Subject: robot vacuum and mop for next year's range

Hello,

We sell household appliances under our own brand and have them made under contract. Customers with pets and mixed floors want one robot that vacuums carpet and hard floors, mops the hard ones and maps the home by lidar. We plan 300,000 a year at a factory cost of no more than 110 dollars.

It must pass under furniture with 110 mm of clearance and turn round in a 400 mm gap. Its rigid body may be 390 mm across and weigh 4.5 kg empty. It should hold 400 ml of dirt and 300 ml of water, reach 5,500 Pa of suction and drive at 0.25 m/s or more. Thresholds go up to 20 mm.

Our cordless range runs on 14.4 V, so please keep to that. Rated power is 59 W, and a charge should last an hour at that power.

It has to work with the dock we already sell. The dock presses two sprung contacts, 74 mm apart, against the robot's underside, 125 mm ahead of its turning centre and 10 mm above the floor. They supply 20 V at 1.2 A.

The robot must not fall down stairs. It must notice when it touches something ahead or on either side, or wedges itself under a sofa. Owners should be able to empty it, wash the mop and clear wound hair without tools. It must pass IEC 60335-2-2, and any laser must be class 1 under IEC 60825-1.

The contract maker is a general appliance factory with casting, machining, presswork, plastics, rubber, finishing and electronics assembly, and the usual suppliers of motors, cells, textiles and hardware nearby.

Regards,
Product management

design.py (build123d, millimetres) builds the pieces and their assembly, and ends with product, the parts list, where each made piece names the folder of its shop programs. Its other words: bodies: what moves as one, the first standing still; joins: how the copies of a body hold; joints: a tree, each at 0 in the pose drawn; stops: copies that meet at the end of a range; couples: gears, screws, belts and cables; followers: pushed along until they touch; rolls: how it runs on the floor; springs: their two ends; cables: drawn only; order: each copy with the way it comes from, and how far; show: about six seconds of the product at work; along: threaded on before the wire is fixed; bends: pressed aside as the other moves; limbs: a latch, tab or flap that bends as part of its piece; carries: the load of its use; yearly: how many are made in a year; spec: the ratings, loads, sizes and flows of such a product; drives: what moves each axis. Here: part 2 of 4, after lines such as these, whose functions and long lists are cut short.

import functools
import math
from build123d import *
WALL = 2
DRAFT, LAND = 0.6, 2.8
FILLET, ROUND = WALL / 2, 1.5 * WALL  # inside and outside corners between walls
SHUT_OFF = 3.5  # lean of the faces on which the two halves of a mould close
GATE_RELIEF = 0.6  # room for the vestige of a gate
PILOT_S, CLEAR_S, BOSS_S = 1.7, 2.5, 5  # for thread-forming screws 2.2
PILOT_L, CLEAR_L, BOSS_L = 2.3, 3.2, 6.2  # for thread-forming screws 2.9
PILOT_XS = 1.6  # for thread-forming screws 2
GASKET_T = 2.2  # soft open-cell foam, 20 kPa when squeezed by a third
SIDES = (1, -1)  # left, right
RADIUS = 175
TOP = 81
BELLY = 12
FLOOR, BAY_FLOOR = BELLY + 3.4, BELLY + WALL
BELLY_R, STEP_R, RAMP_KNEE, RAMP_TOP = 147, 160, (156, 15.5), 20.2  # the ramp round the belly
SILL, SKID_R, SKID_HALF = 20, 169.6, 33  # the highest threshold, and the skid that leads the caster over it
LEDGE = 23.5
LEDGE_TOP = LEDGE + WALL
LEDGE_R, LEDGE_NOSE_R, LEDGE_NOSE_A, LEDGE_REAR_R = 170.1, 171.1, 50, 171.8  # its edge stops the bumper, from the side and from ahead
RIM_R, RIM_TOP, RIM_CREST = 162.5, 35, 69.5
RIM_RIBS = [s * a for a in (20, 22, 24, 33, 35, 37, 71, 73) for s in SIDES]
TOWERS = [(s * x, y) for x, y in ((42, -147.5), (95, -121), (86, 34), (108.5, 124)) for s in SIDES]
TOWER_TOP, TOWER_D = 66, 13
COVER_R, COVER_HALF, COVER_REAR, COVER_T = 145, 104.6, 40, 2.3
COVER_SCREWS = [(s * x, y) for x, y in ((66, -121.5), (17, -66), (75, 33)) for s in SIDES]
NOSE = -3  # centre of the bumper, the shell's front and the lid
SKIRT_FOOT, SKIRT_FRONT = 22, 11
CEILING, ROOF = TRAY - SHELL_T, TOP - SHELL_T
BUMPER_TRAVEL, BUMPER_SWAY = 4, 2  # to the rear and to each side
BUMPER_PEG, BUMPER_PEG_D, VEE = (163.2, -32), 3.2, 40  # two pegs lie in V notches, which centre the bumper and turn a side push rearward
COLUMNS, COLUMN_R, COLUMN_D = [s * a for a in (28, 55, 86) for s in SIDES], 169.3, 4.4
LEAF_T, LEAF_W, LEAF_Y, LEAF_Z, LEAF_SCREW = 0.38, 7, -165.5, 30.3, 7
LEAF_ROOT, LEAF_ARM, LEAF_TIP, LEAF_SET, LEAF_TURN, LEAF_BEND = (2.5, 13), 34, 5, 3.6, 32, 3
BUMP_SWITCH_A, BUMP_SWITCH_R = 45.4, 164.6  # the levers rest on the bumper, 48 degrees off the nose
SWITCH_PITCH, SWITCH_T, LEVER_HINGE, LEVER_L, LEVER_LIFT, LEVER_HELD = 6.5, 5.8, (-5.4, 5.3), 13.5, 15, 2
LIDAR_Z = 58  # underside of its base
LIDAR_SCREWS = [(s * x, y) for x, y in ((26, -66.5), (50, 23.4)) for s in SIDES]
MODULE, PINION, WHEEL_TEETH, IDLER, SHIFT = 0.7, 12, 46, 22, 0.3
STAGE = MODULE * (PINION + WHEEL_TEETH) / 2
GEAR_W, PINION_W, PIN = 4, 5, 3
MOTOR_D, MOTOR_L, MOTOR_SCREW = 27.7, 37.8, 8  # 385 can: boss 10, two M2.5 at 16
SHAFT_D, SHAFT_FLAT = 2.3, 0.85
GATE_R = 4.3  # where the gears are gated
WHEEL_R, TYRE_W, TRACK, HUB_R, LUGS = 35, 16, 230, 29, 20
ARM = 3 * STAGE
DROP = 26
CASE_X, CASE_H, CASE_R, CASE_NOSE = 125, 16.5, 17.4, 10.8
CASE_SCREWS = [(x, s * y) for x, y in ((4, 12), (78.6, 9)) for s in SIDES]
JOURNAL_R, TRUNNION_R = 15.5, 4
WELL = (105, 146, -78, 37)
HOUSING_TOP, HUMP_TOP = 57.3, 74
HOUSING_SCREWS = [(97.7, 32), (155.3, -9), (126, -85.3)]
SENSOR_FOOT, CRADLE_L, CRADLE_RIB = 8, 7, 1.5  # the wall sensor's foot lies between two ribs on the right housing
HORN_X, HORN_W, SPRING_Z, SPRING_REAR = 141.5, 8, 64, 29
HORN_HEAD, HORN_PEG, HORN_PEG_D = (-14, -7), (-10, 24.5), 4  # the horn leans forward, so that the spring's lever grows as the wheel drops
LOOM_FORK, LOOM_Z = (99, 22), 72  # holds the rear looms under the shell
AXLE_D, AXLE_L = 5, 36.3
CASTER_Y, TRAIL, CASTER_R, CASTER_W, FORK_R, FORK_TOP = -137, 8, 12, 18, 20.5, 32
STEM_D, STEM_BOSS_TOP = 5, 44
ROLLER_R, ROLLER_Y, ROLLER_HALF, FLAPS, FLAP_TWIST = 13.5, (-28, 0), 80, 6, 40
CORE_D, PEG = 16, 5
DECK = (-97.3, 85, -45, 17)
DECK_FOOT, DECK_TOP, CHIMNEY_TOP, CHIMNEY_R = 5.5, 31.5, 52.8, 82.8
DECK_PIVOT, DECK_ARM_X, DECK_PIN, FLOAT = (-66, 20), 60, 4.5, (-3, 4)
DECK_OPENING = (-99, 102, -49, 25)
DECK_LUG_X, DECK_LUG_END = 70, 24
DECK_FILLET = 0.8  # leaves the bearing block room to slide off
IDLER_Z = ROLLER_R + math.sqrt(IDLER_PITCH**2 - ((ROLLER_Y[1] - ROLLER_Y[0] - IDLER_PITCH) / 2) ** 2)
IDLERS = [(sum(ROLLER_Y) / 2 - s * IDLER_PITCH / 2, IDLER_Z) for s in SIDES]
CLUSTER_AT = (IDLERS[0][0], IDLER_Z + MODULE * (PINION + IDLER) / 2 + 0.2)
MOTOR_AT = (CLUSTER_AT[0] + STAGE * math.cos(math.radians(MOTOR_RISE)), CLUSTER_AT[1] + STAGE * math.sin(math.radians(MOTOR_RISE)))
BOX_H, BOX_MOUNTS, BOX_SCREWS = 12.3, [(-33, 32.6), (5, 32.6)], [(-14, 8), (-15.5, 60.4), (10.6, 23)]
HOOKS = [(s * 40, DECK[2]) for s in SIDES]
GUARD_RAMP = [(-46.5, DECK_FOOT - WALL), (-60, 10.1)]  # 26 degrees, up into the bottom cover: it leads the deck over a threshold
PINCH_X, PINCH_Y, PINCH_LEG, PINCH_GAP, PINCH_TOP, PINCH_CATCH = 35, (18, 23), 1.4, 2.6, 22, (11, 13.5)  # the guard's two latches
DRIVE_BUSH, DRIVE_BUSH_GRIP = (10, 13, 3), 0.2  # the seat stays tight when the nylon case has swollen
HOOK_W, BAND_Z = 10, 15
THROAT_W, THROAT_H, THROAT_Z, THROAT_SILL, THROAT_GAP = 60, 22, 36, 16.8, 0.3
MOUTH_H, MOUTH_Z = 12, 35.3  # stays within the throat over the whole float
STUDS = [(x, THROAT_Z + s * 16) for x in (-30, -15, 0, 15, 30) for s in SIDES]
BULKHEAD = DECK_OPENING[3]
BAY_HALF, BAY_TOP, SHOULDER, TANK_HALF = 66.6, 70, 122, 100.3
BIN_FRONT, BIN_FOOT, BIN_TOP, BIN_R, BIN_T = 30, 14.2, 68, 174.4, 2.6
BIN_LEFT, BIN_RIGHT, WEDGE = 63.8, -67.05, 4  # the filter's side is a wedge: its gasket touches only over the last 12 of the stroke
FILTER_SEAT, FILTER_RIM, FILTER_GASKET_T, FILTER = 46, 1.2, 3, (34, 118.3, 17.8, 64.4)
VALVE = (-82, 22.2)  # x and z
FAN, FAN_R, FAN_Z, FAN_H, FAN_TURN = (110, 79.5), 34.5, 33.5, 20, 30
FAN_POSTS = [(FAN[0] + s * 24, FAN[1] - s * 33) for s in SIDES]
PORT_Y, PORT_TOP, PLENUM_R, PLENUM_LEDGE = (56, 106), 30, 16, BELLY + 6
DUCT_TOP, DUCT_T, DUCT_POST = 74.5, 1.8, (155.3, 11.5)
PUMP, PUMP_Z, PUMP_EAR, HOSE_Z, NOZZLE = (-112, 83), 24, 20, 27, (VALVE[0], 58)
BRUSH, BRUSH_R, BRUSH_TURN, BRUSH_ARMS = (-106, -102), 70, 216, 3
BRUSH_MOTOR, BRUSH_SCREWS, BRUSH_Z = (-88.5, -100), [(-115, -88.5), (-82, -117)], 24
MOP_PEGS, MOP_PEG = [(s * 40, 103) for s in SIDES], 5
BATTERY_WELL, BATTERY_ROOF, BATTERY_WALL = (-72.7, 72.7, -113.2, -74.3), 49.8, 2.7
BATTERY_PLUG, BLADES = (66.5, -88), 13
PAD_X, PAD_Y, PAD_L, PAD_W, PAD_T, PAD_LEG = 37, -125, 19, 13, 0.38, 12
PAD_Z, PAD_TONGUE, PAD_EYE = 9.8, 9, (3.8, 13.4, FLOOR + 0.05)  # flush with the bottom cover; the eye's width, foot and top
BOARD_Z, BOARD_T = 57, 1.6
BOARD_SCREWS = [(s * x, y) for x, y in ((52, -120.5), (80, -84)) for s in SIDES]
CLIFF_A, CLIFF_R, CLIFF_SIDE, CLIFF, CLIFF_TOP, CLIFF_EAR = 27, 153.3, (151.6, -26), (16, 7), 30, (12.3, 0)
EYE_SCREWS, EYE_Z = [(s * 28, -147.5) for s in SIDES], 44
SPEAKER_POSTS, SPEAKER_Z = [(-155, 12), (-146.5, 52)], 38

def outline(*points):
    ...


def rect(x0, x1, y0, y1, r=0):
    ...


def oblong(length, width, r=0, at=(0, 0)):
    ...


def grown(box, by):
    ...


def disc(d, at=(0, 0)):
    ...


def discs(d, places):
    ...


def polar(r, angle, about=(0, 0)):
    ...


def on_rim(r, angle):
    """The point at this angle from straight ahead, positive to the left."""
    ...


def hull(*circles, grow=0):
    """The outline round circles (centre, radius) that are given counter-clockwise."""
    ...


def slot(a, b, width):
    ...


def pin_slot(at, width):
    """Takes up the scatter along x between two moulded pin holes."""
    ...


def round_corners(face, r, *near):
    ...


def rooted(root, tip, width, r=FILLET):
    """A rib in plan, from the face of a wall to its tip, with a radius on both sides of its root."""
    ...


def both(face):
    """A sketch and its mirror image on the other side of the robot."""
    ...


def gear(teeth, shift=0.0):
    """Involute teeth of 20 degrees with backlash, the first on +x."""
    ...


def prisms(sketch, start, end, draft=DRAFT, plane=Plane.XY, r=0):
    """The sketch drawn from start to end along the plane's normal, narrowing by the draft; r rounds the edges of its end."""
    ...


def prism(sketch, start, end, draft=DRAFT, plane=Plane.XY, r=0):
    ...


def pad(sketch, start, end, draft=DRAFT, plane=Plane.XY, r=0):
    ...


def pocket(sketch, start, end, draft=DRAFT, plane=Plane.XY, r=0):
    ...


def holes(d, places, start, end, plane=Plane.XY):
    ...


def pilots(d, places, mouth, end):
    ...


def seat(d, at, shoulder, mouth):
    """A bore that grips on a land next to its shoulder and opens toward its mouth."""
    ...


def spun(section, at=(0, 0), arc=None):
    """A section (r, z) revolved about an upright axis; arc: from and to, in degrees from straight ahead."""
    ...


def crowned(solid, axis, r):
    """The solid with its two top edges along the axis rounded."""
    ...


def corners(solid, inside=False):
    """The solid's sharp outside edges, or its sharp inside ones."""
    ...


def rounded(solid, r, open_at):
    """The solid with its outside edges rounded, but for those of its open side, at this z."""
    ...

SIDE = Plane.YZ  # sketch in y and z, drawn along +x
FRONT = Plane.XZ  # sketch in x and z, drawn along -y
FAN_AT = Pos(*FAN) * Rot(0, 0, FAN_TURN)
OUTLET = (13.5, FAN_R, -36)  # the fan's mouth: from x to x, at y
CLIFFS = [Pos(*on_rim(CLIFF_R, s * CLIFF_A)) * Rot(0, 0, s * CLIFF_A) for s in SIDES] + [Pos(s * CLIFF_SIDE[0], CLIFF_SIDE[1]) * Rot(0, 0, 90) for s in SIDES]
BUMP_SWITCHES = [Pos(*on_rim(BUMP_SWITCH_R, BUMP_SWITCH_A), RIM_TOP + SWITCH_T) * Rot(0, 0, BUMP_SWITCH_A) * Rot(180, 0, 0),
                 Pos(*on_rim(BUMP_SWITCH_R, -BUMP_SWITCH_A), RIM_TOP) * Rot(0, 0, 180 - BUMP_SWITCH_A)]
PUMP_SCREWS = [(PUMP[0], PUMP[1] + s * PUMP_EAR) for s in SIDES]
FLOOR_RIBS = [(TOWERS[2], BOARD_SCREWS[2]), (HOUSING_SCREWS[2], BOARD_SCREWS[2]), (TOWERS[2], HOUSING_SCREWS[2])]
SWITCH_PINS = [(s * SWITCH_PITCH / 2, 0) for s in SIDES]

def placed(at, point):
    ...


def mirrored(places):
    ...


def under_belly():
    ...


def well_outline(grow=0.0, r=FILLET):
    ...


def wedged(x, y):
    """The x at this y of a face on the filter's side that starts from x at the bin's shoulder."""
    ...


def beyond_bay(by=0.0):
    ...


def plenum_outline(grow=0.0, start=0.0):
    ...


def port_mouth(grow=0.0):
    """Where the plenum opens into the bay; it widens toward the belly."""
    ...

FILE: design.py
def bay_outline():
    wing = [(BAY_HALF + 3.6, SHOULDER - 3.2), (TANK_HALF + 3.3, SHOULDER - 3.2), (TANK_HALF + 3.3, 134), (TANK_HALF - 0.9, 137)]
    return outline((-BAY_HALF - 3.7, BULKHEAD), (wedged(BAY_HALF + 3.7, BULKHEAD), BULKHEAD), *wing, *[(-x, y) for x, y in wing[::-1]])


def bay_room(front):
    """The bay at its top, with a lead-in on the right."""
    lean = (BAY_TOP - BELLY) * math.tan(math.radians(DRAFT))
    half, front, rear = BAY_HALF + lean, front - lean, SHOULDER + 8
    nose = [(-half, front), (wedged(half, front), front)]
    return round_corners(outline(*nose, (wedged(half, rear), rear), (-half - 3, rear), (-half - 3, SHOULDER), (-half, SHOULDER - 3)), 2 * FILLET, *nose)


def vee_notch():
    (x, y), r = BUMPER_PEG, BUMPER_PEG_D / 2
    half, apex = r + BUMPER_SWAY + 0.2, y - r / math.cos(math.radians(VEE))
    flank, rear = apex + half * math.tan(math.radians(VEE)), y + r + BUMPER_TRAVEL + 1
    return outline((x, apex), (x + half, flank), (RADIUS, flank), (RADIUS, rear), (x - half, rear), (x - half, flank))


def pad_slots():
    return [rect(s * PAD_X + t * (PAD_L / 2 - 0.6), s * PAD_X + t * (PAD_L / 2 + 1.2), PAD_Y - PAD_TONGUE / 2 - 0.15, PAD_Y + PAD_TONGUE / 2 + 0.15) for s in SIDES for t in SIDES]


def duct_outline(inset=0.0):
    """From the fan's mouth along the wheel housing to the left grille, open toward the shell."""
    at = lambda x, y: tuple((FAN_AT * Pos(x + inset, y - inset)).position)[:2]
    x, y, back = WELL[1] + 3 + inset, SKIRT_FRONT + 6 + inset, OUTLET[2] + 2.4
    bends = [(x, y), (x, WELL[3] + 3 + inset / 2), at(10.5, -41), at(10.5, back)]
    face = round_corners(outline((190, y), *bends, at(70, back)), ROUND + 0.5 - inset, bends[0], bends[2], bends[3])
    face = round_corners(face, FILLET + inset, bends[1])
    return (face & disc(2 * (LEDGE_REAR_R - 0.2 + 3 * inset))).faces()[0]


def throat_window():
    return prism(oblong(THROAT_W + 2 * WALL + 0.4, THROAT_H + 2 * WALL + 0.4, 6.2, (0, THROAT_Z)), -BULKHEAD + 1, -BULKHEAD - 4, 0, FRONT)


def coupling_seat():
    return prisms(disc(5.3, VALVE), 4 - SHOULDER, -SHOULDER, 0, FRONT) + prisms(disc(9.3, VALVE), 1.5 - SHOULDER, -SHOULDER, 0, FRONT)


def trunnion_pockets():
    y, z = DECK_PIVOT
    return prisms([oblong(14.7, DECK_PIN + 0.45, 0, (s * DECK_ARM_X, y)) for s in SIDES], BELLY, z + DECK_PIN / 2 + 0.1)


def arm_slots():
    """For the deck's arms, through the floor and the dust wall; they widen toward the belly."""
    (y, z), wall = DECK_PIVOT, DECK_OPENING[2]
    plan = lambda front: both(rect(DECK_ARM_X - 2.2, DECK_ARM_X + 2.2, front, wall))
    return prisms(plan(y - 4.6), z + DECK_PIN / 2 + 0.1, BELLY - 1, -SHUT_OFF) + prisms(plan(wall - 2.8), RIM_TOP, BELLY - 1, -SHUT_OFF)


def standing(*walls):
    """Walls and posts (sketches, top) that stand together on the floor, with a radius in every corner between them and round their feet."""
    plans = [(face, top) for sketches, top in walls for face in sketches]
    plinth = Sketch() + [Face(face.outer_wire().offset_2d(FILLET + 0.3, Kind.INTERSECTION)) for face, _ in plans] - rect(*DECK_OPENING, 1)
    body = (prism(plinth, BELLY, FLOOR) + [prism(face, BELLY, top) for face, top in plans]).solid()
    return body.fillet(FILLET, corners(body, inside=True))


def chassis_rim():
    """The ribbed wall behind the bumper, cut down where sensors, switches, housings and the speaker stand."""
    gaps = [(0, 64), (-102, 36)] + [(s * a, width) for a, width in ((BUMP_SWITCH_A, 22), (63.5, 28)) for s in SIDES]
    rear = outline((0, SKIRT_FRONT - 1.5), (180, SKIRT_FRONT - 1.5), (180, 180), (-180, 180), (-180, TOWERS[-1][1]), (0, TOWERS[-1][1]))
    with BuildPart(mode=Mode.PRIVATE) as rim:
        add(spun([(RIM_R - 1.1, LEDGE), (RIM_R + 2.2, LEDGE), (RIM_R + 1.7, RIM_CREST), (RIM_R - 0.6, RIM_CREST)]))
        pocket(rear, RIM_CREST, LEDGE)
        pocket(rect(-120, -95, TOWERS[-1][1] - 9, 130), RIM_CREST, TOWER_TOP - 1)
        pocket([oblong(width, 20, 0, (0, -RIM_R)).moved(Rot(0, 0, a)) for a, width in gaps], RIM_CREST, RIM_TOP)
        pocket([oblong(38, 20, 0, (0, -RIM_R)).moved(Rot(0, 0, s * 82)) for s in SIDES], RIM_CREST, LEDGE)  # where the bumper's ends sway
    return rim.part


# Screw posts that stand on the floor, cored from below: places, top, pilot, its depth
POSTS = [(BOARD_SCREWS, BOARD_Z, PILOT_S, 7.5), (LIDAR_SCREWS, LIDAR_Z, PILOT_S, 7.5), (mirrored(HOUSING_SCREWS), RIM_TOP, PILOT_L, 8.5), (FAN_POSTS, FAN_Z + FAN_H, PILOT_L, 8.5),
         (EYE_SCREWS, EYE_Z, PILOT_S, 5.5), (SPEAKER_POSTS, SPEAKER_Z, PILOT_S, 5.5), ([DUCT_POST], FAN_Z - 0.2, PILOT_S, 5.5),
         ([placed(at, CLIFF_EAR) for at in CLIFFS], CLIFF_TOP, PILOT_S, 5.5), (BRUSH_SCREWS + PUMP_SCREWS, BRUSH_Z, PILOT_S, 5.3)]


def make_chassis():
    leaf_screws = [(s * LEAF_SCREW, LEAF_Z) for s in SIDES]
    switch_screws, switch_pegs = ([placed(at, pin) for at in BUMP_SWITCHES] for pin in SWITCH_PINS)
    y, z = DECK_PIVOT
    with BuildPart() as chassis:
        add(spun([(0, BELLY), (LEDGE_REAR_R, BELLY), (LEDGE_REAR_R, LEDGE_TOP), (STEP_R - 2.5, LEDGE_TOP), (STEP_R - 2.6, RAMP_TOP + 1.1), (RAMP_KNEE[0] - 1, RAMP_KNEE[1] + 2.7), (BELLY_R - 0.6, FLOOR), (0, FLOOR)]))
        # the ledge that the bumper's strip runs under, with notches for its columns and pegs
        x_last, y_last = on_rim(COLUMN_R, max(COLUMNS))
        notches = [oblong(20, 20, 0, (0, -175.2)).moved(Rot(0, 0, a)) for a in COLUMNS[:4]]
        play = COLUMN_D / 2 + 1
        notches += both(rect(x_last - play - BUMPER_SWAY, 180, y_last + NOSE - play, y_last + NOSE + play + BUMPER_TRAVEL)) + both(vee_notch())
        notches += both(rect(164.4, 180, SKIRT_FRONT - 0.5, SKIRT_FRONT + 7))
        nose = disc(2 * LEDGE_NOSE_R) & outline((0, 0), on_rim(300, -LEDGE_NOSE_A), on_rim(300, LEDGE_NOSE_A))
        pocket([rect(-180, 180, -180, SKIRT_FRONT) - disc(2 * LEDGE_R) - nose, *notches], LEDGE, LEDGE_TOP, 0)
        add(chassis_rim())
        pad([oblong(1.7, 4, 0, (0, -RIM_R - 3)).moved(Rot(0, 0, a)) for a in RIM_RIBS], LEDGE, RIM_CREST - 10, 0.5)
        pocket(rect(*DECK_OPENING, 1), BELLY, RIM_TOP, -DRAFT)
        # wells for wheels, battery and caster, and the ribbed wall that keeps the rollers' dust in; pockets for the cliff sensors
        add([standing(([well], RIM_TOP)) for well in both(well_outline(2.25))])
        webs = [slot(at, (min(max(at[0], BATTERY_WELL[0]), BATTERY_WELL[1]), min(max(at[1], BATTERY_WELL[2]), BATTERY_WELL[3])), 3.4) for at in BOARD_SCREWS + LIDAR_SCREWS[:2]]
        add(standing(([rect(*grown(BATTERY_WELL, BATTERY_WALL), 4.7)], BATTERY_ROOF + BATTERY_WALL), (webs, BATTERY_ROOF + 1.5),
                     ([disc(2 * FORK_R + 6, (0, CASTER_Y))], FORK_TOP + 2 * WALL), ([disc(9.9, (0, CASTER_Y))], STEM_BOSS_TOP),
                     ([rect(-76, 76, DECK_OPENING[2] - 2.8, DECK_OPENING[2])], RIM_TOP + 5), ([oblong(2.4, 22, 0, (x, -61.5)) for x in (-42, -8, 8, 42)], RIM_TOP)))
        pad([oblong(CLIFF[0] + 3.8, CLIFF[1] + 3.4, 1.5).moved(at) for at in CLIFFS], BELLY, CLIFF_TOP)
        add([standing(([oblong(18.6, 9, 1, (s * DECK_ARM_X, y))], z + DECK_PIN / 2 + 2.1)) for s in SIDES])
        # the bay of the bin and tank, with dust walls to its towers and the plenum under the fan
        wall_x, wall_y = TOWERS[4]
        add(standing(([bay_outline()], BAY_TOP), ([oblong(2 * wall_x, 3, 0, (0, wall_y))], LIDAR_Z - 5), (discs(TOWER_D, TOWERS[4:6]), TOWER_TOP), ([plenum_outline(WALL, 1.5)], PORT_TOP + WALL)))
        pocket(rect(-TANK_HALF - 0.5, TANK_HALF + 0.5, SHOULDER - 0.4, 180, FILLET), BELLY, BAY_TOP, -DRAFT)
        pocket(bay_room(BULKHEAD + 2.6), BAY_TOP, BAY_FLOOR, r=FILLET)
        pocket(bay_room(BULKHEAD - 4), BAY_TOP, LIDAR_Z)
        pad(rect(-THROAT_W / 2 - 2, THROAT_W / 2 + 2, BULKHEAD + 1, BULKHEAD + 4.6), BELLY, THROAT_SILL)  # sill under the throat seal
        pad(discs(3, STUDS), -BULKHEAD - 1.5, -BULKHEAD - 4.4, 0, FRONT)
        pad(duct_outline() - duct_outline(WALL), BELLY, FAN_Z - 0.2)  # foot of the exhaust duct
        # towers, posts and bosses
        pad(discs(TOWER_D, TOWERS[:4] + TOWERS[6:]), BELLY, TOWER_TOP)
        add(standing(([slot(a, b, 2.4) for a, b in FLOOR_RIBS], RIM_TOP)))
        pad([rect(math.hypot(*at), RIM_R + 1.3, -2.6, 2.6).moved(Rot(0, 0, math.degrees(math.atan2(at[1], at[0])))) for at in TOWERS[:4]], BELLY, TOWER_TOP - 1)  # webs to the rim
        pad(rect(FAN_POSTS[1][0] - 1.7, FAN_POSTS[1][0] + 1.7, FAN_POSTS[1][1], SHOULDER - 1.4), BELLY, BATTERY_ROOF + 1.5)  # webs to the nearest wall
        pad(both(oblong(5, 9, 0, (TANK_HALF + 4.5, TOWERS[6][1]))), BELLY, TOWER_TOP)
        pad(both(oblong(4, 5, 0, (WELL[1] + 3, CLIFF_SIDE[1] + CLIFF_EAR[0]))), BELLY, CLIFF_TOP)
        on_floor = lambda at: math.hypot(*at) < BELLY_R and at not in LIDAR_SCREWS[2:]  # the others stand on the ramp, or hang on the bulkhead
        for places, top, pilot, depth in POSTS:
            add([standing(([disc(7, at)], top)) if on_floor(at) else prism(disc(7, at), BELLY, top) for at in places])
            pocket(discs(4.2, places), BELLY, top - depth - 1.6)
            holes(pilot, places, top - depth, top)
        pad(discs(BOSS_L, COVER_SCREWS), BELLY, BELLY + 10.5)
        pad(disc(8, NOZZLE), BELLY, FLOOR + 4)
        pad(discs(4.6, switch_screws + switch_pegs), LEDGE, RIM_TOP)
        pad(discs(1.95, switch_pegs), RIM_TOP, RIM_TOP + 3, 0)
        holes(PILOT_XS, switch_screws, RIM_TOP - 5, RIM_TOP)
        pad(rect(-LEAF_ROOT[1] + 1, LEAF_ROOT[1] - 1, LEAF_Y, -RIM_R - 0.5), LEDGE, RIM_TOP, 0)  # seat of the leaf springs
        pad([oblong(BOSS_S, 7, 0, (x, -RIM_R + 1)) for x, _ in leaf_screws], LEDGE, LEAF_Z + 2.6)
        # hollows
        add(under_belly(), mode=Mode.SUBTRACT)
        pocket(both(well_outline()), RIM_TOP, 0)
        pocket(rect(*BATTERY_WELL, 2), BELLY, BATTERY_ROOF, r=FILLET)
        pocket(disc(2 * FORK_R + 2.4, (0, CASTER_Y)), BELLY, FORK_TOP + WALL, r=FILLET)
        pocket([oblong(*CLIFF).moved(at) for at in CLIFFS], CLIFF_TOP, BELLY - 1)
        pocket(plenum_outline(0, 0.5), BELLY, PLENUM_LEDGE)
        pocket(plenum_outline(-0.8, -3), PLENUM_LEDGE, PORT_TOP, r=FILLET)  # the step stops the intake cover
        pocket(discs(7.8, TOWERS), BELLY, TOWER_TOP - WALL)
        pocket([oblong(4.4, 9.2, 0, (s * DECK_ARM_X, y)) for s in SIDES], z, z + DECK_PIN, 0)  # the arms rise between their bearings
        add([*arm_slots(), *trunnion_pockets(), port_mouth(), *coupling_seat(), throat_window()], mode=Mode.SUBTRACT)
        for s in SIDES:  # saddles of the wheel arms
            holes(2 * JOURNAL_R + 0.3, [(-ARM, WHEEL_R)], s * (WELL[0] - 4), s * (WELL[0] + 1), SIDE)
            holes(2 * TRUNNION_R + 0.3, [(-ARM, WHEEL_R)], s * (WELL[1] - 1), s * (WELL[1] + 3.4), SIDE)
        pocket(pad_slots(), BELLY, FLOOR, 0)
        tooth = [(-0.8, PAD_EYE[1] + 0.2), (-0.6, PAD_EYE[1] + 0.2), (0.1, FLOOR - 0.5), (0.1, FLOOR), (-0.8, FLOOR)]  # the pads' legs snap over these
        teeth = [outline(*[(s * PAD_X + t * (PAD_L / 2 + x), z) for x, z in tooth]) for s in SIDES for t in SIDES]
        pad(teeth, -PAD_Y - PAD_EYE[0] / 2 + 0.3, -PAD_Y + PAD_EYE[0] / 2 - 0.3, 0, FRONT)
        holes(CLEAR_L, TOWERS, TOWER_TOP - WALL, TOWER_TOP)
        holes(PILOT_L, COVER_SCREWS, BELLY, BELLY + 8.5)
        holes(STEM_D + 0.2, [(0, CASTER_Y)], FORK_TOP, STEM_BOSS_TOP)
        holes(26, [FAN], PORT_TOP, PORT_TOP + WALL)
        pocket(oblong(3.7, BLADES + 2.8, 0, BATTERY_PLUG), BATTERY_ROOF - 1, BATTERY_ROOF + BATTERY_WALL, 0)
        holes(21, [BRUSH], BELLY, LEDGE_TOP)
        holes(3.95, [NOZZLE], BELLY, FLOOR + 4)
        holes(MOP_PEG + 0.3, MOP_PEGS, BELLY, BAY_FLOOR)
        holes(PILOT_S, leaf_screws, -LEAF_Y, -LEAF_Y - 6.8, FRONT)
    return chassis.part


def make_intake_cover():
    with BuildPart() as cover:
        pad(plenum_outline(-0.03, 0.03), BELLY, PLENUM_LEDGE)  # its rim is the sill that the filter's gasket bears on
        add(port_mouth(-0.03) & (prism(beyond_bay(0.03), BELLY, PLENUM_LEDGE) + prism(rect(0, RADIUS, 0, SHOULDER), BELLY, BAY_FLOOR, 0)))  # closes the bay's floor in front of it
        pocket(plenum_outline(-1.8, 1.8), PLENUM_LEDGE, FLOOR)
        add(under_belly(), mode=Mode.SUBTRACT)
    return cover.part


SKID_UNDERSIDE = [(COVER_R - 4, BELLY - COVER_T), (BELLY_R, BELLY - COVER_T + 0.2), (158.3, 12.5), (SKID_R, SILL)]


def skid():
    plan = rect(-SKID_HALF, SKID_HALF, -RADIUS, 0)
    section = [*SKID_UNDERSIDE, (STEP_R, SILL), (RAMP_KNEE[0] + 0.1, RAMP_KNEE[1] - 0.05), (BELLY_R + 0.2, BELLY), (COVER_R - 4, BELLY)]
    return spun(section, arc=(-20, 20)) & (prism(plan, BELLY, SILL + 1, 1) + prism(plan, BELLY, 0, 1))


def make_bottom_cover():
    y, z = DECK_PIVOT
    low = BELLY - COVER_T
    with BuildPart() as cover:
        add(spun([(0, low), (COVER_R - 3, low), (COVER_R, BELLY - 0.9), (COVER_R, BELLY), (0, BELLY)]))
        add(prism(rect(-COVER_HALF, COVER_HALF, -RADIUS, COVER_REAR, 4), low, BELLY, 0), mode=Mode.INTERSECT)
        pad([oblong(4, DECK_PIN - 0.4, 0, (s * DECK_ARM_X + t * 4.8, y)) for s in SIDES for t in SIDES], BELLY, z - DECK_PIN / 2 - 0.1)  # close the deck's bearings
        add(skid())
        pocket(disc(2 * FORK_R + 3, (0, CASTER_Y)), BELLY, SILL, -1)
        windows = [oblong(PAD_L + 0.6, PAD_W + 0.6, 0.3, (s * PAD_X, PAD_Y)) for s in SIDES]
        windows += both(rect(PINCH_X - 7, DECK_LUG_X - 7, 0, BULKHEAD, 2))  # finger pockets at the guard's latches
        pocket([*windows, disc(2 * FORK_R + 3, (0, CASTER_Y)), disc(28, BRUSH), rect(DECK_OPENING[0], DECK_OPENING[1] - 0.3, GUARD_RAMP[1][0] - 1.2, BULKHEAD - 4, 1)], low, BELLY, 0)
        add([spun([(0, low), (2.85, low), (2.85, low + 0.2), (CLEAR_L / 2, low + 1.45), (CLEAR_L / 2, BELLY), (0, BELLY)], at) for at in COVER_SCREWS], mode=Mode.SUBTRACT)
    return cover.part


def make_charging_pad():
    with BuildPart() as contact:
        pad(rect(-PAD_L / 2, PAD_L / 2, 0, 2 * PAD_LEG, 2 * PAD_T) - rect(-PAD_L / 2 + PAD_T, PAD_L / 2 - PAD_T, PAD_T, 3 * PAD_LEG, PAD_T), -PAD_W / 2, PAD_W / 2, 0, FRONT)
        pocket(oblong(2 * PAD_L, 2 * PAD_W), PAD_LEG, 3 * PAD_LEG, 0)
        wide, foot, top = PAD_EYE
        shoulders = [rect(s * PAD_TONGUE / 2, s * PAD_W, BELLY - PAD_Z, PAD_LEG) for s in SIDES]  # bear on the belly
        pocket([*shoulders, rect(-wide / 2, wide / 2, foot - PAD_Z, top - PAD_Z)], -PAD_L, PAD_L, 0, SIDE)
        holes(1.6, [(0, PAD_LEG - 2.2)], -PAD_L, PAD_L, SIDE)  # the lead is soldered in while the chassis is still open
    return contact.part


# Wheel modules. The arm's own x runs from its pivot to the axle, its z outward from the motor's face.
def case_outline(grow=0.0):
    nose = hull(((0, 0), CASE_NOSE), ((STAGE, 0), CASE_R), grow=grow)
    return (nose + slot((STAGE, 0), (ARM, 0), 2 * (CASE_R + grow))).faces()[0]


def make_gear_case():
    pins = [(STAGE, 0), (2 * STAGE, 0)]
    motor_screws = [(0, s * MOTOR_SCREW) for s in SIDES]
    shoulder = WELL[0] + 0.5 - CASE_X
    with BuildPart() as case:
        pad(case_outline(1.9), 0, CASE_H)
        pocket(case_outline(), CASE_H, WALL, r=FILLET)
        holes(5.1, motor_screws, WALL, WALL + FILLET)  # flat seats for the heads
        pad(discs(BOSS_S + 0.2, CASE_SCREWS), 0, CASE_H)
        pad(disc(2 * JOURNAL_R + 2.4), 0, WALL, 0)
        pad(disc(2 * JOURNAL_R + 2.4), 0, shoulder)  # the sleeve round the motor is the inner journal
        pad(disc(2 * JOURNAL_R), shoulder, shoulder - 3, 0)
        pocket(disc(MOTOR_D + 0.8), shoulder - 3, 0, r=0.9)
        pad(disc(13.3, (ARM, 0)), 0, -10, 1)
        fillet(corners(case.part, inside=True).filter_by_position(Axis.Z, 0, 0).sort_by(Axis.X)[-1], FILLET)  # root of the axle's boss
        pad(discs(6.4, pins), 0, GEAR_PIN_Z - 1.6)
        pad(disc(6, pins[0]), WALL, WALL + 0.3, 0)
        pad(disc(6.1, pins[1]), WALL, GEAR_Z[1] - 0.3)
        seat(8.94, (ARM, 0), -3, WALL)  # for the bushes 5 x 9 x 5
        seat(8.94, (ARM, 0), -5, -10)
        pocket(disc(7.1, (ARM, 0)), -5, -3, 1.5)
        for at in pins:
            seat(PIN - 0.03, at, GEAR_PIN_Z - 0.1, CASE_H / 2)  # blind, as in the cover: the pins are shut in
        holes(10.1, [(0, 0)], 0, WALL)
        holes(2.7, motor_screws, 0, WALL)
        pilots(PILOT_S, CASE_SCREWS, CASE_H, CASE_H - 6)
    return case.part


GEAR_Z = [WALL + 0.6 + k * (GEAR_W + 0.6) for k in range(3)]
GEAR_PIN_Z, GEAR_PIN_L, CLUSTER_PIN_L = -2.4, 20, 16


def horn_outline():
    """Its rear flank stands upright, on the end of the housing's slot, when the wheel hangs."""
    half, lean, top = HORN_W / 2 / math.cos(math.radians(DROP)), math.tan(math.radians(DROP)), SPRING_Z - WHEEL_R + 3.5
    front, rear = HORN_HEAD
    return round_corners(outline((half, 0), (rear, (half - rear) / lean), (rear, top), (front, top), (front, (-half - front) / lean), (-half, 0)), 3.4, (rear, top), (front, top))


def gear_cover():
    top, spring = CASE_H + WALL, SPRING_Z - WHEEL_R
    pins, pin_end = [(STAGE, 0), (2 * STAGE, 0)], GEAR_PIN_Z + GEAR_PIN_L + 0.2
    with BuildPart() as cover:
        pad([case_outline(1.75), *discs(BOSS_S, CASE_SCREWS), horn_outline()], CASE_H, top, 0)
        pad(horn_outline() - disc(28), CASE_H, CASE_H - WALL, 0)  # horn for the spring
        pad(disc(HORN_PEG_D, HORN_PEG), CASE_H, CASE_H - 8)  # presses the wheel-drop switch in the last 6 degrees
        pad(disc(6, (STAGE, 0)), CASE_H, GEAR_Z[0] + GEAR_W + PINION_W + 0.3)
        pad(disc(11), top, WELL[1] - 0.5 - CASE_X, 0)
        pad(disc(2 * TRUNNION_R), top, top + 5.5)  # the outer journal
        pocket(disc(4.5), CASE_H, top + 3.7)
        pad(discs(6, pins), top, pin_end + 1.5, 0)
        pocket([pin_slot(pins[0], PIN + 0.05), disc(PIN + 0.05, pins[1])], 0, pin_end, 0)  # the slot lies across the teeth's force
        holes(6, [(ARM, 0)], 0, top)
        holes(2 * GATE_R + 2, [(ARM, 0)], CASE_H, CASE_H + GATE_RELIEF)
        holes(CLEAR_S, CASE_SCREWS, 0, top)
        holes(2, [(HORN_HEAD[1] - 3, spring)], 0, top)
    return cover.part


def make_left_gear_cover():
    return gear_cover()


def make_right_gear_cover():
    with BuildPart() as cover:
        add(mirror(gear_cover(), Plane.XZ, mode=Mode.PRIVATE))
    return cover.part


def make_pinion():
    with BuildPart() as pinion:
        pad(gear(PINION, SHIFT), 0, PINION_W, 0)
        pocket(disc(SHAFT_D - 0.04) & rect(-2, SHAFT_FLAT, -2, 2), 0, PINION_W, 0)
    return pinion.part


def make_cluster_gear():
    with BuildPart() as cluster:
        pad(gear(WHEEL_TEETH, -SHIFT), 0, GEAR_W, 0)
        pocket(disc(26) - disc(10.6), 0, 1, 0)
        pocket(disc(26) - disc(10.6), GEAR_W, GEAR_W - 1, 0)
        pad(gear(PINION, SHIFT), GEAR_W, GEAR_W + PINION_W, 0)
        holes(PIN + 0.12, [(0, 0)], 0, GEAR_W + PINION_W)
    return cluster.part


def make_output_gear():
    wide = GEAR_W + 0.4
    with BuildPart() as wheel:
        pad(gear(WHEEL_TEETH, -SHIFT), 0, wide, 0)
        pocket(disc(26) - disc(10), 0, 1, 0)
        pocket(disc(26) - disc(10), wide, wide - 1, 0)
        pad(disc(7.1), 0, WALL + 0.2 - GEAR_Z[2])  # bears on the outer bush
        pocket(disc(AXLE_D + 0.25), WALL + 0.2 - GEAR_Z[2], 0)
        holes(4.42, [(0, 0)], 0, wide)
    return wheel.part


TYRE_Z = (TRACK / 2 - TYRE_W / 2 - CASE_X, TRACK / 2 + TYRE_W / 2 - CASE_X)
AXLE_SECTION = [(0, TYRE_Z[0]), (1.9, TYRE_Z[0]), (2.25, TYRE_Z[0] + 0.4), (2.25, -10.3), (AXLE_D / 2 - 0.02, -9.9), (AXLE_D / 2 - 0.02, GEAR_Z[2] - 0.4),
                (2.25, GEAR_Z[2]), (2.25, TYRE_Z[0] + AXLE_L - 0.4), (1.9, TYRE_Z[0] + AXLE_L), (0, TYRE_Z[0] + AXLE_L)]


def make_axle():
    with BuildPart() as axle:
        add(spun(AXLE_SECTION))  # knurled under the hub and the gear
    return axle.part


def hub_drum():
    return prism(disc(2 * HUB_R), TYRE_Z[1], TYRE_Z[0])


def make_wheel_hub():
    inner, outer = TYRE_Z
    with BuildPart() as hub:
        add(hub_drum())
        pocket(disc(2 * (HUB_R - WALL)), outer, inner + WALL, r=FILLET)
        pad(disc(9.2), inner + WALL, -10.3)
        pad([oblong(2 * HUB_R - 3, 1.3).moved(Rot(0, 0, a)) for a in (0, 60, 120)], inner + WALL, inner + 6.5)
        holes(4.44, [(0, 0)], inner, outer)
    return hub.part


def make_tyre():
    middle, pitch = sum(TYRE_Z) / 2, 360 / LUGS
    lug = outline((0, 0), polar(2 * WHEEL_R, -0.3 * pitch), polar(2 * WHEEL_R, 0.3 * pitch)) & disc(2 * WHEEL_R) - disc(2 * HUB_R + 2)
    with BuildPart() as tyre:
        pad(disc(2 * WHEEL_R - 3.6), *TYRE_Z, 0)
        for row, side in enumerate(TYRE_Z):  # two rows of lugs, staggered
            pad([lug.moved(Rot(0, 0, (k + row / 2) * pitch)) for k in range(LUGS)], middle, side, 0)
        add(hub_drum(), mode=Mode.SUBTRACT)
    return tyre.part


PEG_END = HORN_PEG[0] * math.cos(math.radians(DROP)) + HORN_PEG[1] * math.sin(math.radians(DROP)) + HORN_PEG_D / 2 - ARM
DROP_SWITCH = (HORN_X - 4.1 - LEVER_L - LEVER_HINGE[0], PEG_END + LEVER_HINGE[1] + 0.3 + LEVER_L * math.sin(math.radians(LEVER_HELD)))

def housing_body(grow):
    """The housing's hollow, or its outside, one wall larger: a flat roof over the arm and a hump over the wheel."""
    hump = prism(rect(*grown((WELL[0], CASE_X - 0.2, -WHEEL_R - 2, WELL[3]), grow)), RIM_TOP, HUMP_TOP - WALL + grow)
    body = prism(well_outline(grow, 0), RIM_TOP, HOUSING_TOP - WALL + grow) + crowned(hump, Axis.X, 14 + grow)
    body = rounded(body.solid(), FILLET + grow, RIM_TOP)
    return body.fillet(ROUND - grow, corners(body, inside=True))


@functools.cache
def housing_skin():
    return housing_body(WALL)


def wheel_housing():
    roof, fork_x, fork_y = HOUSING_TOP - WALL, *LOOM_FORK
    (ax, ay), (bx, by), (cx, cy) = HOUSING_SCREWS
    switch_screw, switch_peg = (placed(Pos(*DROP_SWITCH), pin) for pin in SWITCH_PINS)
    with BuildPart() as housing:
        add(housing_skin())
        pad([slot((ax, ay), (ax + 6, ay), 7.5), slot((bx, by), (bx - 6, by), 7.5), slot((cx, cy), (cx, cy + 6), 7.5)], RIM_TOP, RIM_TOP + WALL, 0)
        pad(rect(fork_x - 4.8, WELL[0] + 2, fork_y - 1.1, fork_y + 1.1), RIM_TOP, HUMP_TOP - 0.3)
        pad(rooted((WELL[0] - WALL + 0.05, fork_y), (fork_x, fork_y), 2.1), RIM_TOP, LOOM_Z - 2.2)
        pad(rect(HORN_X - 3.5, HORN_X + 3.5, SPRING_REAR, SPRING_REAR + 3), roof, SPRING_Z + 3.5)  # takes the spring's hook
        pad([oblong(1.8, 8, 0, (HORN_X + s * 2.2, SPRING_REAR + 5)) for s in SIDES], roof, SPRING_Z)  # and is braced against its pull
        add(housing_body(0), mode=Mode.SUBTRACT)
        pad(rect(CASE_X + 3, CASE_X + 14, -2, 0), roof, WHEEL_R + CASE_R + 1.85, 0)  # the arm's upper stop
        pocket(oblong(1.4, 6, 0, (HORN_X, SPRING_REAR + 1.5)), SPRING_Z + 3.5, SPRING_Z + 0.5, 0)
        pad(disc(1.95, switch_peg), HOUSING_TOP, HOUSING_TOP + 3, 0)
        pad(disc(4.4, switch_screw), roof, roof - 2.3, 0)
        holes(PILOT_XS, [switch_screw], roof - 3, HOUSING_TOP)
        horn_slot = rect(HORN_X - 2.5, HORN_X + 2.5, HORN_HEAD[0] - ARM - 0.3, HORN_W / 2 - ARM)  # its end stops the arm when the wheel hangs
        pocket([horn_slot, oblong(8, HORN_PEG_D + 1, 0, (HORN_X - 4.5, HORN_PEG[0] - ARM))], roof - FILLET, HOUSING_TOP, 0)
        pocket(oblong(5.4, 4, 0, LOOM_FORK), HUMP_TOP, LOOM_Z - 2.2)
        holes(2 * JOURNAL_R + 0.3, [(-ARM, WHEEL_R)], WELL[0] - 4, WELL[0] + 1, SIDE)
        holes(2 * TRUNNION_R + 0.3, [(-ARM, WHEEL_R)], WELL[1] - 1, WELL[1] + 4, SIDE)
        holes(CLEAR_L, HOUSING_SCREWS, RIM_TOP, RIM_TOP + WALL)
    return housing.part


def make_left_wheel_housing():
    return wheel_housing()


def make_right_wheel_housing():
    x, y = -HOUSING_SCREWS[1][0], HOUSING_SCREWS[1][1]
    half, front, shelf = SENSOR_FOOT / 2 + 0.1, y - CRADLE_L, RIM_TOP + WALL
    with BuildPart() as housing:
        add(mirror(wheel_housing(), Plane.YZ, mode=Mode.PRIVATE))
        pad(rect(x - half - CRADLE_RIB, -WELL[1] - WALL / 2, front, y), RIM_TOP, shelf, 0)
        pad([rect(x + s * half, x + s * (half + CRADLE_RIB), front, front + 3) for s in SIDES], shelf, shelf + CRADLE_RIB, 0)  # aim the wall sensor through the bumper's opening
        holes(CLEAR_L, [(x, y)], RIM_TOP, shelf)
    return housing.part


# Springs: wire, outside diameter, fitted length
WHEEL_SPRING = (0.85, 7, SPRING_REAR + ARM - HORN_HEAD[1])
CAP_SPRING = (0.4, 6, CEILING - WALL - LIDAR_Z - WALL)
LATCH_SPRING = (0.5, 5.4, TOP - 0.3 - WALL - BIN_TOP - WALL)


def coil(wire, outer, length):
    with BuildPart() as spring:
        pad(disc(outer) - disc(outer - 2 * wire), 0, length, 0)
    return spring.part


def make_wheel_spring():
    return coil(*WHEEL_SPRING)


def make_cap_spring():
    return coil(*CAP_SPRING)


def make_latch_spring():
    return coil(*LATCH_SPRING)


# Roller deck
ROLLERS = [(y, ROLLER_R) for y in ROLLER_Y]
IDLER_PIN_Z = 3.1  # the idlers' pins are pressed through the gear case until they bottom in the deck
PINCH_OUT = PINCH_X + 2 * PINCH_LEG + PINCH_GAP
LUG_Z = DECK_PIVOT[1] + (BELLY - DECK_PIVOT[1] - (DECK_LUG_END - DECK_PIVOT[0]) * math.sin(math.radians(FLOAT[0]))) / math.cos(math.radians(FLOAT[0]))


def deck_body(inset):
    x0, x1, y0, y1 = grown(DECK, -inset)
    hood = crowned(prism(rect(x0, x1 + (0 if inset else 3), y0, y1), DECK_FOOT, DECK_TOP - inset), Axis.X, 14 - inset)
    chimney = prism(rect(-THROAT_W / 2 - 6 + inset, THROAT_W / 2 + 6 - inset, -18 + inset, y1), DECK_FOOT, CHIMNEY_TOP - inset)
    chimney = chimney.fillet(18 - inset, [chimney.edges().filter_by(Axis.X).group_by(Axis.Z)[-1].sort_by(Axis.Y)[0]])
    behind = rect(0, BULKHEAD, DECK_PIVOT[1], LIDAR_Z) - disc(2 * (CHIMNEY_R - inset), DECK_PIVOT)  # its back is round about the pivot, and keeps its gap to the throat
    chimney = (chimney - prism(behind, -THROAT_W, THROAT_W, 0, SIDE)).split(Plane.XY.offset(DECK_PIVOT[1])).solid()
    r = DECK_FILLET + WALL - inset
    chimney = rounded(chimney, r, DECK_PIVOT[1])
    foot = Solid.extrude(chimney.faces().sort_by(Axis.Z)[0], (0, 0, -4))
    body = (rounded(hood, r, DECK_FOOT) + chimney + foot).solid()
    return body if inset else body.fillet(FILLET, [edge for edge in corners(body, inside=True) if (edge @ 0.5).Z > DECK_PIVOT[1] + 5])


def deck_mouth():
    return prism(oblong(THROAT_W - 2, MOUTH_H, 4, (0, MOUTH_Z)), -DECK[3] + 7, -DECK[3] - 25, 0, FRONT)


def deck_end_holes():
    """The idlers' pins locate the gear case, one in a hole and one in a slot; the bushes stand free in counterbores, whose floors keep them in the case."""
    end = DECK[1]
    counterbores = prisms(discs(DRIVE_BUSH[1] + 0.6, ROLLERS), end + WALL - DRIVE_BUSH[2] - 0.1, end + 1, 0, SIDE)
    return counterbores + prisms([*discs(DRIVE_BUSH[0] + 0.8, ROLLERS), disc(PIN + 0.06, IDLERS[0]), pin_slot(IDLERS[1], PIN + 0.06)], end - IDLER_PIN_Z, end + 1, 0, SIDE) + prisms(discs(PILOT_S, BOX_MOUNTS), end - 6, end + 1, 0, SIDE)


def deck_arms():
    return [rect(s * DECK_ARM_X - 1.6, s * DECK_ARM_X + 1.6, DECK_PIVOT[0] - 4, DECK[2] + 4) for s in SIDES]


def deck_lugs():
    return [rect(s * DECK_LUG_X - 4, s * DECK_LUG_X + 4, DECK[3] - 1.5, DECK_LUG_END) for s in SIDES]


def deck_catches():
    return both(rect(PINCH_OUT + 0.3, PINCH_OUT + 5.3, DECK[3] - 1.5, PINCH_Y[1]))


def make_roller_deck():
    z = DECK_PIVOT[1]
    with BuildPart() as deck:
        add(deck_body(0))
        pad(deck_arms(), z, z + 5)
        pad(deck_arms(), z, z - 5)
        add([prism(arm, z, DECK_FOOT, -SHUT_OFF) & prism(rect(-90, 90, DECK[2] - 2.4, DECK[2] + 1.5), z, DECK_FOOT) for arm in deck_arms()])  # gussets
        for s in SIDES:
            pad(disc(DECK_PIN, DECK_PIVOT), s * DECK_ARM_X - 7, s * DECK_ARM_X + 7, 0, SIDE)
        pad(deck_lugs(), LUG_Z, LUG_Z + 2.5, 0)  # rest on the bottom cover when the deck hangs
        pad(deck_catches(), *PINCH_CATCH, 0)  # for the guard's latches
        pad([oblong(HOOK_W + 2, 2, 0, at) for at in HOOKS], DECK_FOOT, BAND_Z)  # the guard's hooks catch here
        pad([oblong(8, BOSS_S + 0.2, 0, (DECK[1] - 3.5, at[0])) for at in BOX_MOUNTS], DECK_TOP - 3, BOX_MOUNTS[0][1])
        pad(discs(BOSS_S + 0.1, BOX_MOUNTS), DECK[1] - 7.4, DECK[1], 0, SIDE)
        add(deck_body(WALL), mode=Mode.SUBTRACT)
        pad(discs(6, IDLERS) + [rect(at[0] - 3, at[0] + 3, IDLER_Z, DECK_TOP - 1) for at in IDLERS], ROLLER_HALF + 0.4, DECK[1] - 1, 0, SIDE)  # steady the idlers' pins
        add([deck_mouth(), *deck_end_holes()], mode=Mode.SUBTRACT)
        pocket(rect(DECK[1], DECK[1] + 5, -60, 30), 0, CHIMNEY_TOP, 0)  # flat seat of the gear case
    return deck.part


def box_outline(grow=0.0):
    """The roller gear case, seen from the left: its own x is the robot's y, its own y the height."""
    return hull((ROLLERS[0], 8.9), (ROLLERS[1], 8.9), (MOTOR_AT, 12), (CLUSTER_AT, CASE_R), grow=grow)


ROLLER_MOTOR_SCREWS = [(MOTOR_AT[0] + s * MOTOR_SCREW, MOTOR_AT[1]) for s in SIDES]


def make_roller_gear_case():
    with BuildPart() as case:
        pad(box_outline(1.8), 0, BOX_H)
        pocket(box_outline(), BOX_H, WALL)
        pad(discs(BOSS_S + 0.2, BOX_SCREWS), 0, BOX_H)
        holes(DRIVE_BUSH[1] - DRIVE_BUSH_GRIP, ROLLERS, 0, WALL)
        pad(disc(6.4, CLUSTER_AT), 0, GEAR_PIN_Z - 1.6)
        pad(disc(6, CLUSTER_AT), WALL, WALL + 0.3, 0)  # holds the cluster gear's wheel off the idler
        holes(PIN - 0.03, [*IDLERS, CLUSTER_AT], GEAR_PIN_Z - 0.1, WALL + 0.3)
        pocket([disc(2 * GATE_R + 2, at) - disc(2 * GATE_R - 2, at) for at in IDLERS], WALL, WALL - GATE_RELIEF, 0)
        holes(10.1, [MOTOR_AT], 0, WALL)
        holes(2.7, ROLLER_MOTOR_SCREWS, 0, WALL)
        holes(CLEAR_S, BOX_MOUNTS, 0, WALL)
        pilots(PILOT_S, BOX_SCREWS, BOX_H, BOX_H - 6)
    return case.part


def make_roller_gear_cover():
    pin_end = GEAR_PIN_Z + CLUSTER_PIN_L + 0.2
    with BuildPart() as cover:
        pad([box_outline(1.7), *discs(BOSS_S, BOX_SCREWS)], BOX_H, BOX_H + WALL, 0)
        pad(disc(6.5, CLUSTER_AT), BOX_H, BOX_H - 0.7, 0)
        holes(6.2, ROLLERS, 0, BOX_H + WALL)
        holes(7, [MOTOR_AT], BOX_H, BOX_H + GATE_RELIEF)
        pad([disc(3, (IDLERS[0][0], IDLER_Z - 6.6)), disc(4.4, IDLERS[1])], BOX_H, WALL + GEAR_W + 1)  # keep the idlers on their pins, clear of the cluster gear
        pad(disc(6, CLUSTER_AT), BOX_H + WALL, pin_end + 1.5, 0)
        holes(PIN + 0.05, [CLUSTER_AT], 0, pin_end)
        holes(CLEAR_S, BOX_SCREWS, 0, BOX_H + WALL)
    return cover.part


def make_idler_gear():
    wide = GEAR_W + 0.6
    with BuildPart() as idler:
        pad(gear(IDLER), 0, wide, 0)
        pocket(disc(10.4) - disc(6.4), wide, WALL, 1)
        holes(PIN + 0.12, [(0, 0)], 0, wide)
    return idler.part


SOCKET_MOUTH = 0.1 - WALL


def make_roller_gear():
    foot, wide = WALL + 0.3, GEAR_W + 0.6
    with BuildPart() as socket:
        pad(gear(IDLER), foot, foot + wide, 0)
        pad(disc(DRIVE_BUSH[0] - 0.08), foot, SOCKET_MOUTH, 0)  # runs in a bronze bush
        pad(disc(8), foot + wide, BOX_H - 0.3)
        pad(disc(6), BOX_H - 0.3, BOX_H + WALL, 0)
        pocket(oblong(PEG + 0.2, PEG + 0.2, 0.4), SOCKET_MOUTH, 5.5, 0.5)  # takes the roller's square peg
        pocket(oblong(PEG + 1.4, PEG + 1.4, 1.2), SOCKET_MOUTH, SOCKET_MOUTH + 1.2, 30)  # lead-in
        pocket(disc(3.6), BOX_H + WALL, 5)
    return socket.part


def make_roller_core():
    with BuildPart() as core:
        pad(disc(CORE_D) - disc(CORE_D - 2 * WALL), -ROLLER_HALF, ROLLER_HALF, 0)
    return core.part


def make_roller_sleeve():
    flaps = [rect(CORE_D / 2 + 1, ROLLER_R + 1, -0.8, 0.8).moved(Rot(0, 0, 360 * k / FLAPS)) for k in range(FLAPS)]
    section = ((disc(CORE_D + 4.6) + flaps) & disc(2 * ROLLER_R)).faces()[0]
    with BuildPart() as sleeve:
        for s in SIDES:  # chevron flaps carry the dirt to the middle
            add(Solid.extrude_linear_with_rotation(section, (0, 0, 0), (0, 0, s * ROLLER_HALF), s * FLAP_TWIST))
        holes(CORE_D, [(0, 0)], -ROLLER_HALF, ROLLER_HALF)
    return sleeve.part


def roller_plug():
    """The spigot and hair guard that both ends of a roller share."""
    pad(disc(20), 0, WALL, 0)
    pad(disc(CORE_D - 2 * WALL - 0.1), 0, -7)


def make_drive_plug():
    with BuildPart() as plug:
        roller_plug()
        pad(oblong(PEG, PEG, 0.9), WALL, WALL + 5.6)
        pad(plug.faces().sort_by(Axis.Z)[-1].moved(Pos(0, 0, -WALL - 5.6)), WALL + 5.6, WALL + 7, 28)  # the tapered tip finds its socket
        pocket(disc(8), -7, 0)
        pocket(disc(2), 0, WALL + 5)
    return plug.part


def make_felt_seal():
    with BuildPart() as seal:
        pad(disc(15.6) - disc(8), 0, 1, 0)  # keeps grit from the bush
    return seal.part


def make_idle_plug():
    with BuildPart() as plug:
        roller_plug()
        pocket(disc(9.2) - disc(6.4), -7, -0.5)
        holes(PIN - 0.04, [(0, 0)], -7, WALL)
    return plug.part


BLOCK_X = -ROLLER_HALF - WALL - 0.3


def make_bearing_block():
    shape = lambda inset: round_corners(rect(DECK[2] + 2.5 + inset, DECK[3] - 2.5 - inset, DECK_FOOT + 0.1 + inset, DECK_TOP - 2.2 - inset), 12 - inset, (DECK[2], DECK_TOP), (DECK[3], DECK_TOP))
    with BuildPart() as block:
        pad(shape(0), 0, -6)
        pocket(shape(1.6), -6, -WALL)
        pad(discs(9.6, ROLLERS), -WALL, -6)
        holes(5.97, ROLLERS, -4, 0)  # seats of the bushes 3 x 6 x 4
        holes(4, ROLLERS, -6, -4)
    return block.part


HOOK_BARB = [(0.35, BAND_Z + 0.6), (1.1, BAND_Z - 0.15)]  # lets go at 45 degrees


def hook_prism(at, section):
    """A section (distance from the deck's wall, z) across the tapered width of one hook."""
    x, y = at
    face = outline(*[(y + math.copysign(1, y) * d, z) for d, z in section])
    return prism(face, x - HOOK_W, x + HOOK_W, 0, SIDE) & prism(oblong(HOOK_W + 1, 12, 0, at), DECK_FOOT - WALL - 1, BAND_Z + 4, SHUT_OFF)


def hook_room(at):
    foot, top = DECK_FOOT - WALL - 1, HOOK_BARB[0][1]
    return hook_prism(at, [(-0.4, top), *HOOK_BARB, (1.25, foot), (-0.4 - (top - foot) * math.tan(math.radians(SHUT_OFF)), foot)])


def pinch_prism(side, corners):
    """A section (x, z) across the tapered width of one latch."""
    section = outline(*[(side * x, z) for x, z in corners])
    return prism(section, -PINCH_Y[1] - 1, -PINCH_Y[0] + 1, 0, FRONT) & prism(rect(-60, 60, PINCH_Y[0] - 0.8, PINCH_Y[1] + 0.8), 0, PINCH_TOP + 1, SHUT_OFF)


def pinch_latch(side):
    """A hairpin spring with a square barb; its free leg is the tab that finger and thumb pinch."""
    x, low, barb = PINCH_X, DECK_FOOT - WALL, PINCH_CATCH[1] + 0.05
    outside = [(x, low), (x + 0.2, PINCH_TOP - 1.2), (x + 1.4, PINCH_TOP), (PINCH_OUT - 1.3, PINCH_TOP), (PINCH_OUT - 0.1, PINCH_TOP - 1.2), (PINCH_OUT, barb + 3.4), (PINCH_OUT + 1, barb + 0.6),
               (PINCH_OUT + 1, barb), (PINCH_OUT, barb), (PINCH_OUT - 0.1, low)]
    inner, outer, top = x + PINCH_LEG, PINCH_OUT - PINCH_LEG, PINCH_TOP - PINCH_LEG
    return pinch_prism(side, [*outside, (outer + 0.1, low), (outer - 0.1, top - 0.6), (outer - 0.7, top), (inner + 0.8, top), (inner + 0.2, top - 0.6), (inner, low)])


def make_roller_guard():
    low = DECK_FOOT - WALL
    tip, high = GUARD_RAMP[1]
    left = DECK[1] + BOX_H + WALL  # the ramp shields the gear case too
    with BuildPart() as guard:
        pad(outline(*GUARD_RAMP, (tip, high + 1), (tip + 2, high + 1), (DECK[2] - 2.4, DECK_FOOT), (DECK[3] + 2.4, DECK_FOOT), (DECK[3] + 2.4, low + 1), (DECK[3] + 0.8, low)), DECK[0], left, 0, SIDE)
        pocket([rect(DECK[1] - 0.2, left, ROLLER_Y[0] - 8.5, BULKHEAD), *both(rect(PINCH_X + PINCH_LEG, PINCH_OUT + 6, DECK[3] - 0.5, BULKHEAD))], low, DECK_FOOT, 0)
        pad(both(rect(PINCH_X - 6, PINCH_X + PINCH_LEG, DECK[3], PINCH_Y[1])), low, DECK_FOOT, 0)
        add([pinch_latch(s) for s in SIDES])
        pocket(rect(BLOCK_X + 0.1, -BLOCK_X - 0.1, ROLLER_Y[0] - 12.3, ROLLER_Y[1] + 12.3, 2), low, DECK_FOOT, 0)
        pad(rect(BLOCK_X - 8.2, BLOCK_X - 6.2, ROLLER_Y[0] - 8, ROLLER_Y[1] + 8), DECK_FOOT, ROLLER_R + 2)  # keeps the bearing block home
        pad(rect(DECK[0] + WALL + 0.15, DECK[0] + 2 * WALL, ROLLER_Y[0] - 8, ROLLER_Y[1] + 8), DECK_FOOT, DECK_FOOT + 4)  # locates the guard in the deck
        add([hook_prism(at, [(1.1, DECK_FOOT), (2.4, DECK_FOOT), (2.28, BAND_Z + 3), (1.3, BAND_Z + 3), (0.35, BAND_Z + 1.1), *HOOK_BARB]) for at in HOOKS])
        add([hook_room(at) for at in HOOKS], mode=Mode.SUBTRACT)
    return guard.part


THROAT_Y = BULKHEAD + 2.6 - (THROAT_Z - BELLY) * math.tan(math.radians(DRAFT))


def make_throat_seal():
    """Its own z runs forward, from the bulkhead's rear face."""
    with BuildPart() as seal:
        pad(oblong(THROAT_W + 14, THROAT_H + 16, 4), 0, -1.5, 0)
        pad(oblong(THROAT_W + 2 * WALL, THROAT_H + 2 * WALL, 6), 0, 18)
        pocket(oblong(THROAT_W, THROAT_H, 4), -1.5, 18)
        holes(2 * (CHIMNEY_R + THROAT_GAP), [(DECK_PIVOT[1] - THROAT_Z, THROAT_Y - DECK_PIVOT[0])], -THROAT_W, THROAT_W, SIDE)
        holes(2.6, [(x, z - THROAT_Z) for x, z in STUDS], -1.5, 0)
    return seal.part


def make_inlet_gasket():
    with BuildPart() as gasket:
        pad(oblong(THROAT_W + 6, THROAT_H + 6, 7) - oblong(THROAT_W, THROAT_H, 4), 0, GASKET_T, 0)
    return gasket.part


# Air way behind the filter
def make_fan_ring():
    with BuildPart() as ring:
        pad(disc(2 * PLENUM_R + 3) - disc(26), 0, GASKET_T, 0)
    return ring.part


def make_fan_clamp():
    ears = [(x - FAN[0], y - FAN[1]) for x, y in FAN_POSTS]
    with BuildPart() as clamp:
        pad([disc(60), slot(*ears, 9)], 0, WALL, 0)
        pad(disc(52), WALL, WALL + 2.5, 0)
        holes(48.4, [(0, 0)], 0, 5)
        holes(CLEAR_L, ears, 0, WALL)
    return clamp.part


def duct_body(inset, top):
    body = prism(duct_outline(inset), FAN_Z - 0.2, top)
    return body.fillet(FILLET + DUCT_T - inset, body.edges().group_by(Axis.Z)[-1].sort_by(SortBy.LENGTH)[:-1])  # all but the open side


def duct_skin():
    return duct_body(0, DUCT_TOP)


def make_exhaust_duct():
    foot = FAN_Z - 0.2
    with BuildPart() as duct:
        add(duct_skin())
        pad(slot(DUCT_POST, (DUCT_POST[0], SKIRT_FRONT + 6), 7), foot, foot + WALL, 0)
        add(duct_body(DUCT_T, DUCT_TOP - WALL), mode=Mode.SUBTRACT)
        pocket(rect(OUTLET[0] - 0.5, OUTLET[1] + 8, OUTLET[2] - 0.5, OUTLET[2] + 5).moved(FAN_AT), foot, FAN_Z + FAN_H + 0.2)
        holes(CLEAR_S, [DUCT_POST], foot, foot + WALL)
    return duct.part


FOAM = (35, DUCT_TOP - WALL - FAN_Z, 8)


def make_exhaust_foam():
    with BuildPart() as foam:
        pad(oblong(FOAM[0], FOAM[1], 1), 0, FOAM[2], 0)
    return foam.part


# Bin and tank
def bin_outline():
    dust = outline((BIN_RIGHT, BIN_FRONT), (wedged(BIN_LEFT, BIN_FRONT), BIN_FRONT), (wedged(BIN_LEFT, SHOULDER + 1), SHOULDER + 1), (BIN_RIGHT, SHOULDER + 1))
    face = round_corners(dust + (rect(-TANK_HALF, TANK_HALF, SHOULDER, RADIUS) & disc(2 * BIN_R)), FILLET, (BIN_RIGHT, SHOULDER))
    return round_corners(face, 1.5 * BIN_T, (TANK_HALF, SHOULDER), (-TANK_HALF, SHOULDER))


def dust_room(inset=0.0):
    return rect(*grown((BIN_RIGHT + BIN_T, FILTER_SEAT - WALL, BIN_FRONT + BIN_T, SHOULDER), -inset), 4 - inset)


def filter_cutters():
    y0, y1, z0, z1 = grown(FILTER, -3)
    pitch = (y1 - y0 + WALL) / 3
    panes = [rect(y0 + k * pitch, y0 + (k + 1) * pitch - WALL, z0, z1, 1) for k in range(3)]
    return [prism(rect(*FILTER, 1), BIN_LEFT + 2.2, FILTER_SEAT, DRAFT, SIDE), *prisms(panes, FILTER_SEAT + 1, FILTER_SEAT - 3.5, 0, SIDE)]


def bin_inlets():
    return [prism(oblong(THROAT_W - 1, THROAT_H - 1, 4, (0, THROAT_Z)), -BIN_FRONT - 3.5, 0, 0, FRONT), prism(disc(9, VALVE), -SHOULDER - 3.5, 1 - SHOULDER, 0, FRONT)]


def bin_ramp(up=0.0):
    return spun([(STEP_R, BIN_FOOT + up), (STEP_R, 0), (RADIUS + 5, 0), (RADIUS + 5, BIN_FOOT + 11 + up)])


def tank_room():
    plan = (rect(-TANK_HALF + BIN_T, TANK_HALF - BIN_T, SHOULDER + WALL, RADIUS) & disc(2 * (BIN_R - BIN_T))) + rect(FILTER_SEAT, BIN_LEFT - WALL, FILTER[1] + WALL, SHOULDER + 4)
    return rounded((prism(plan, BIN_TOP, BIN_FOOT + BIN_T) - bin_ramp(2.5)).solid(), BIN_T / 2, BIN_TOP)
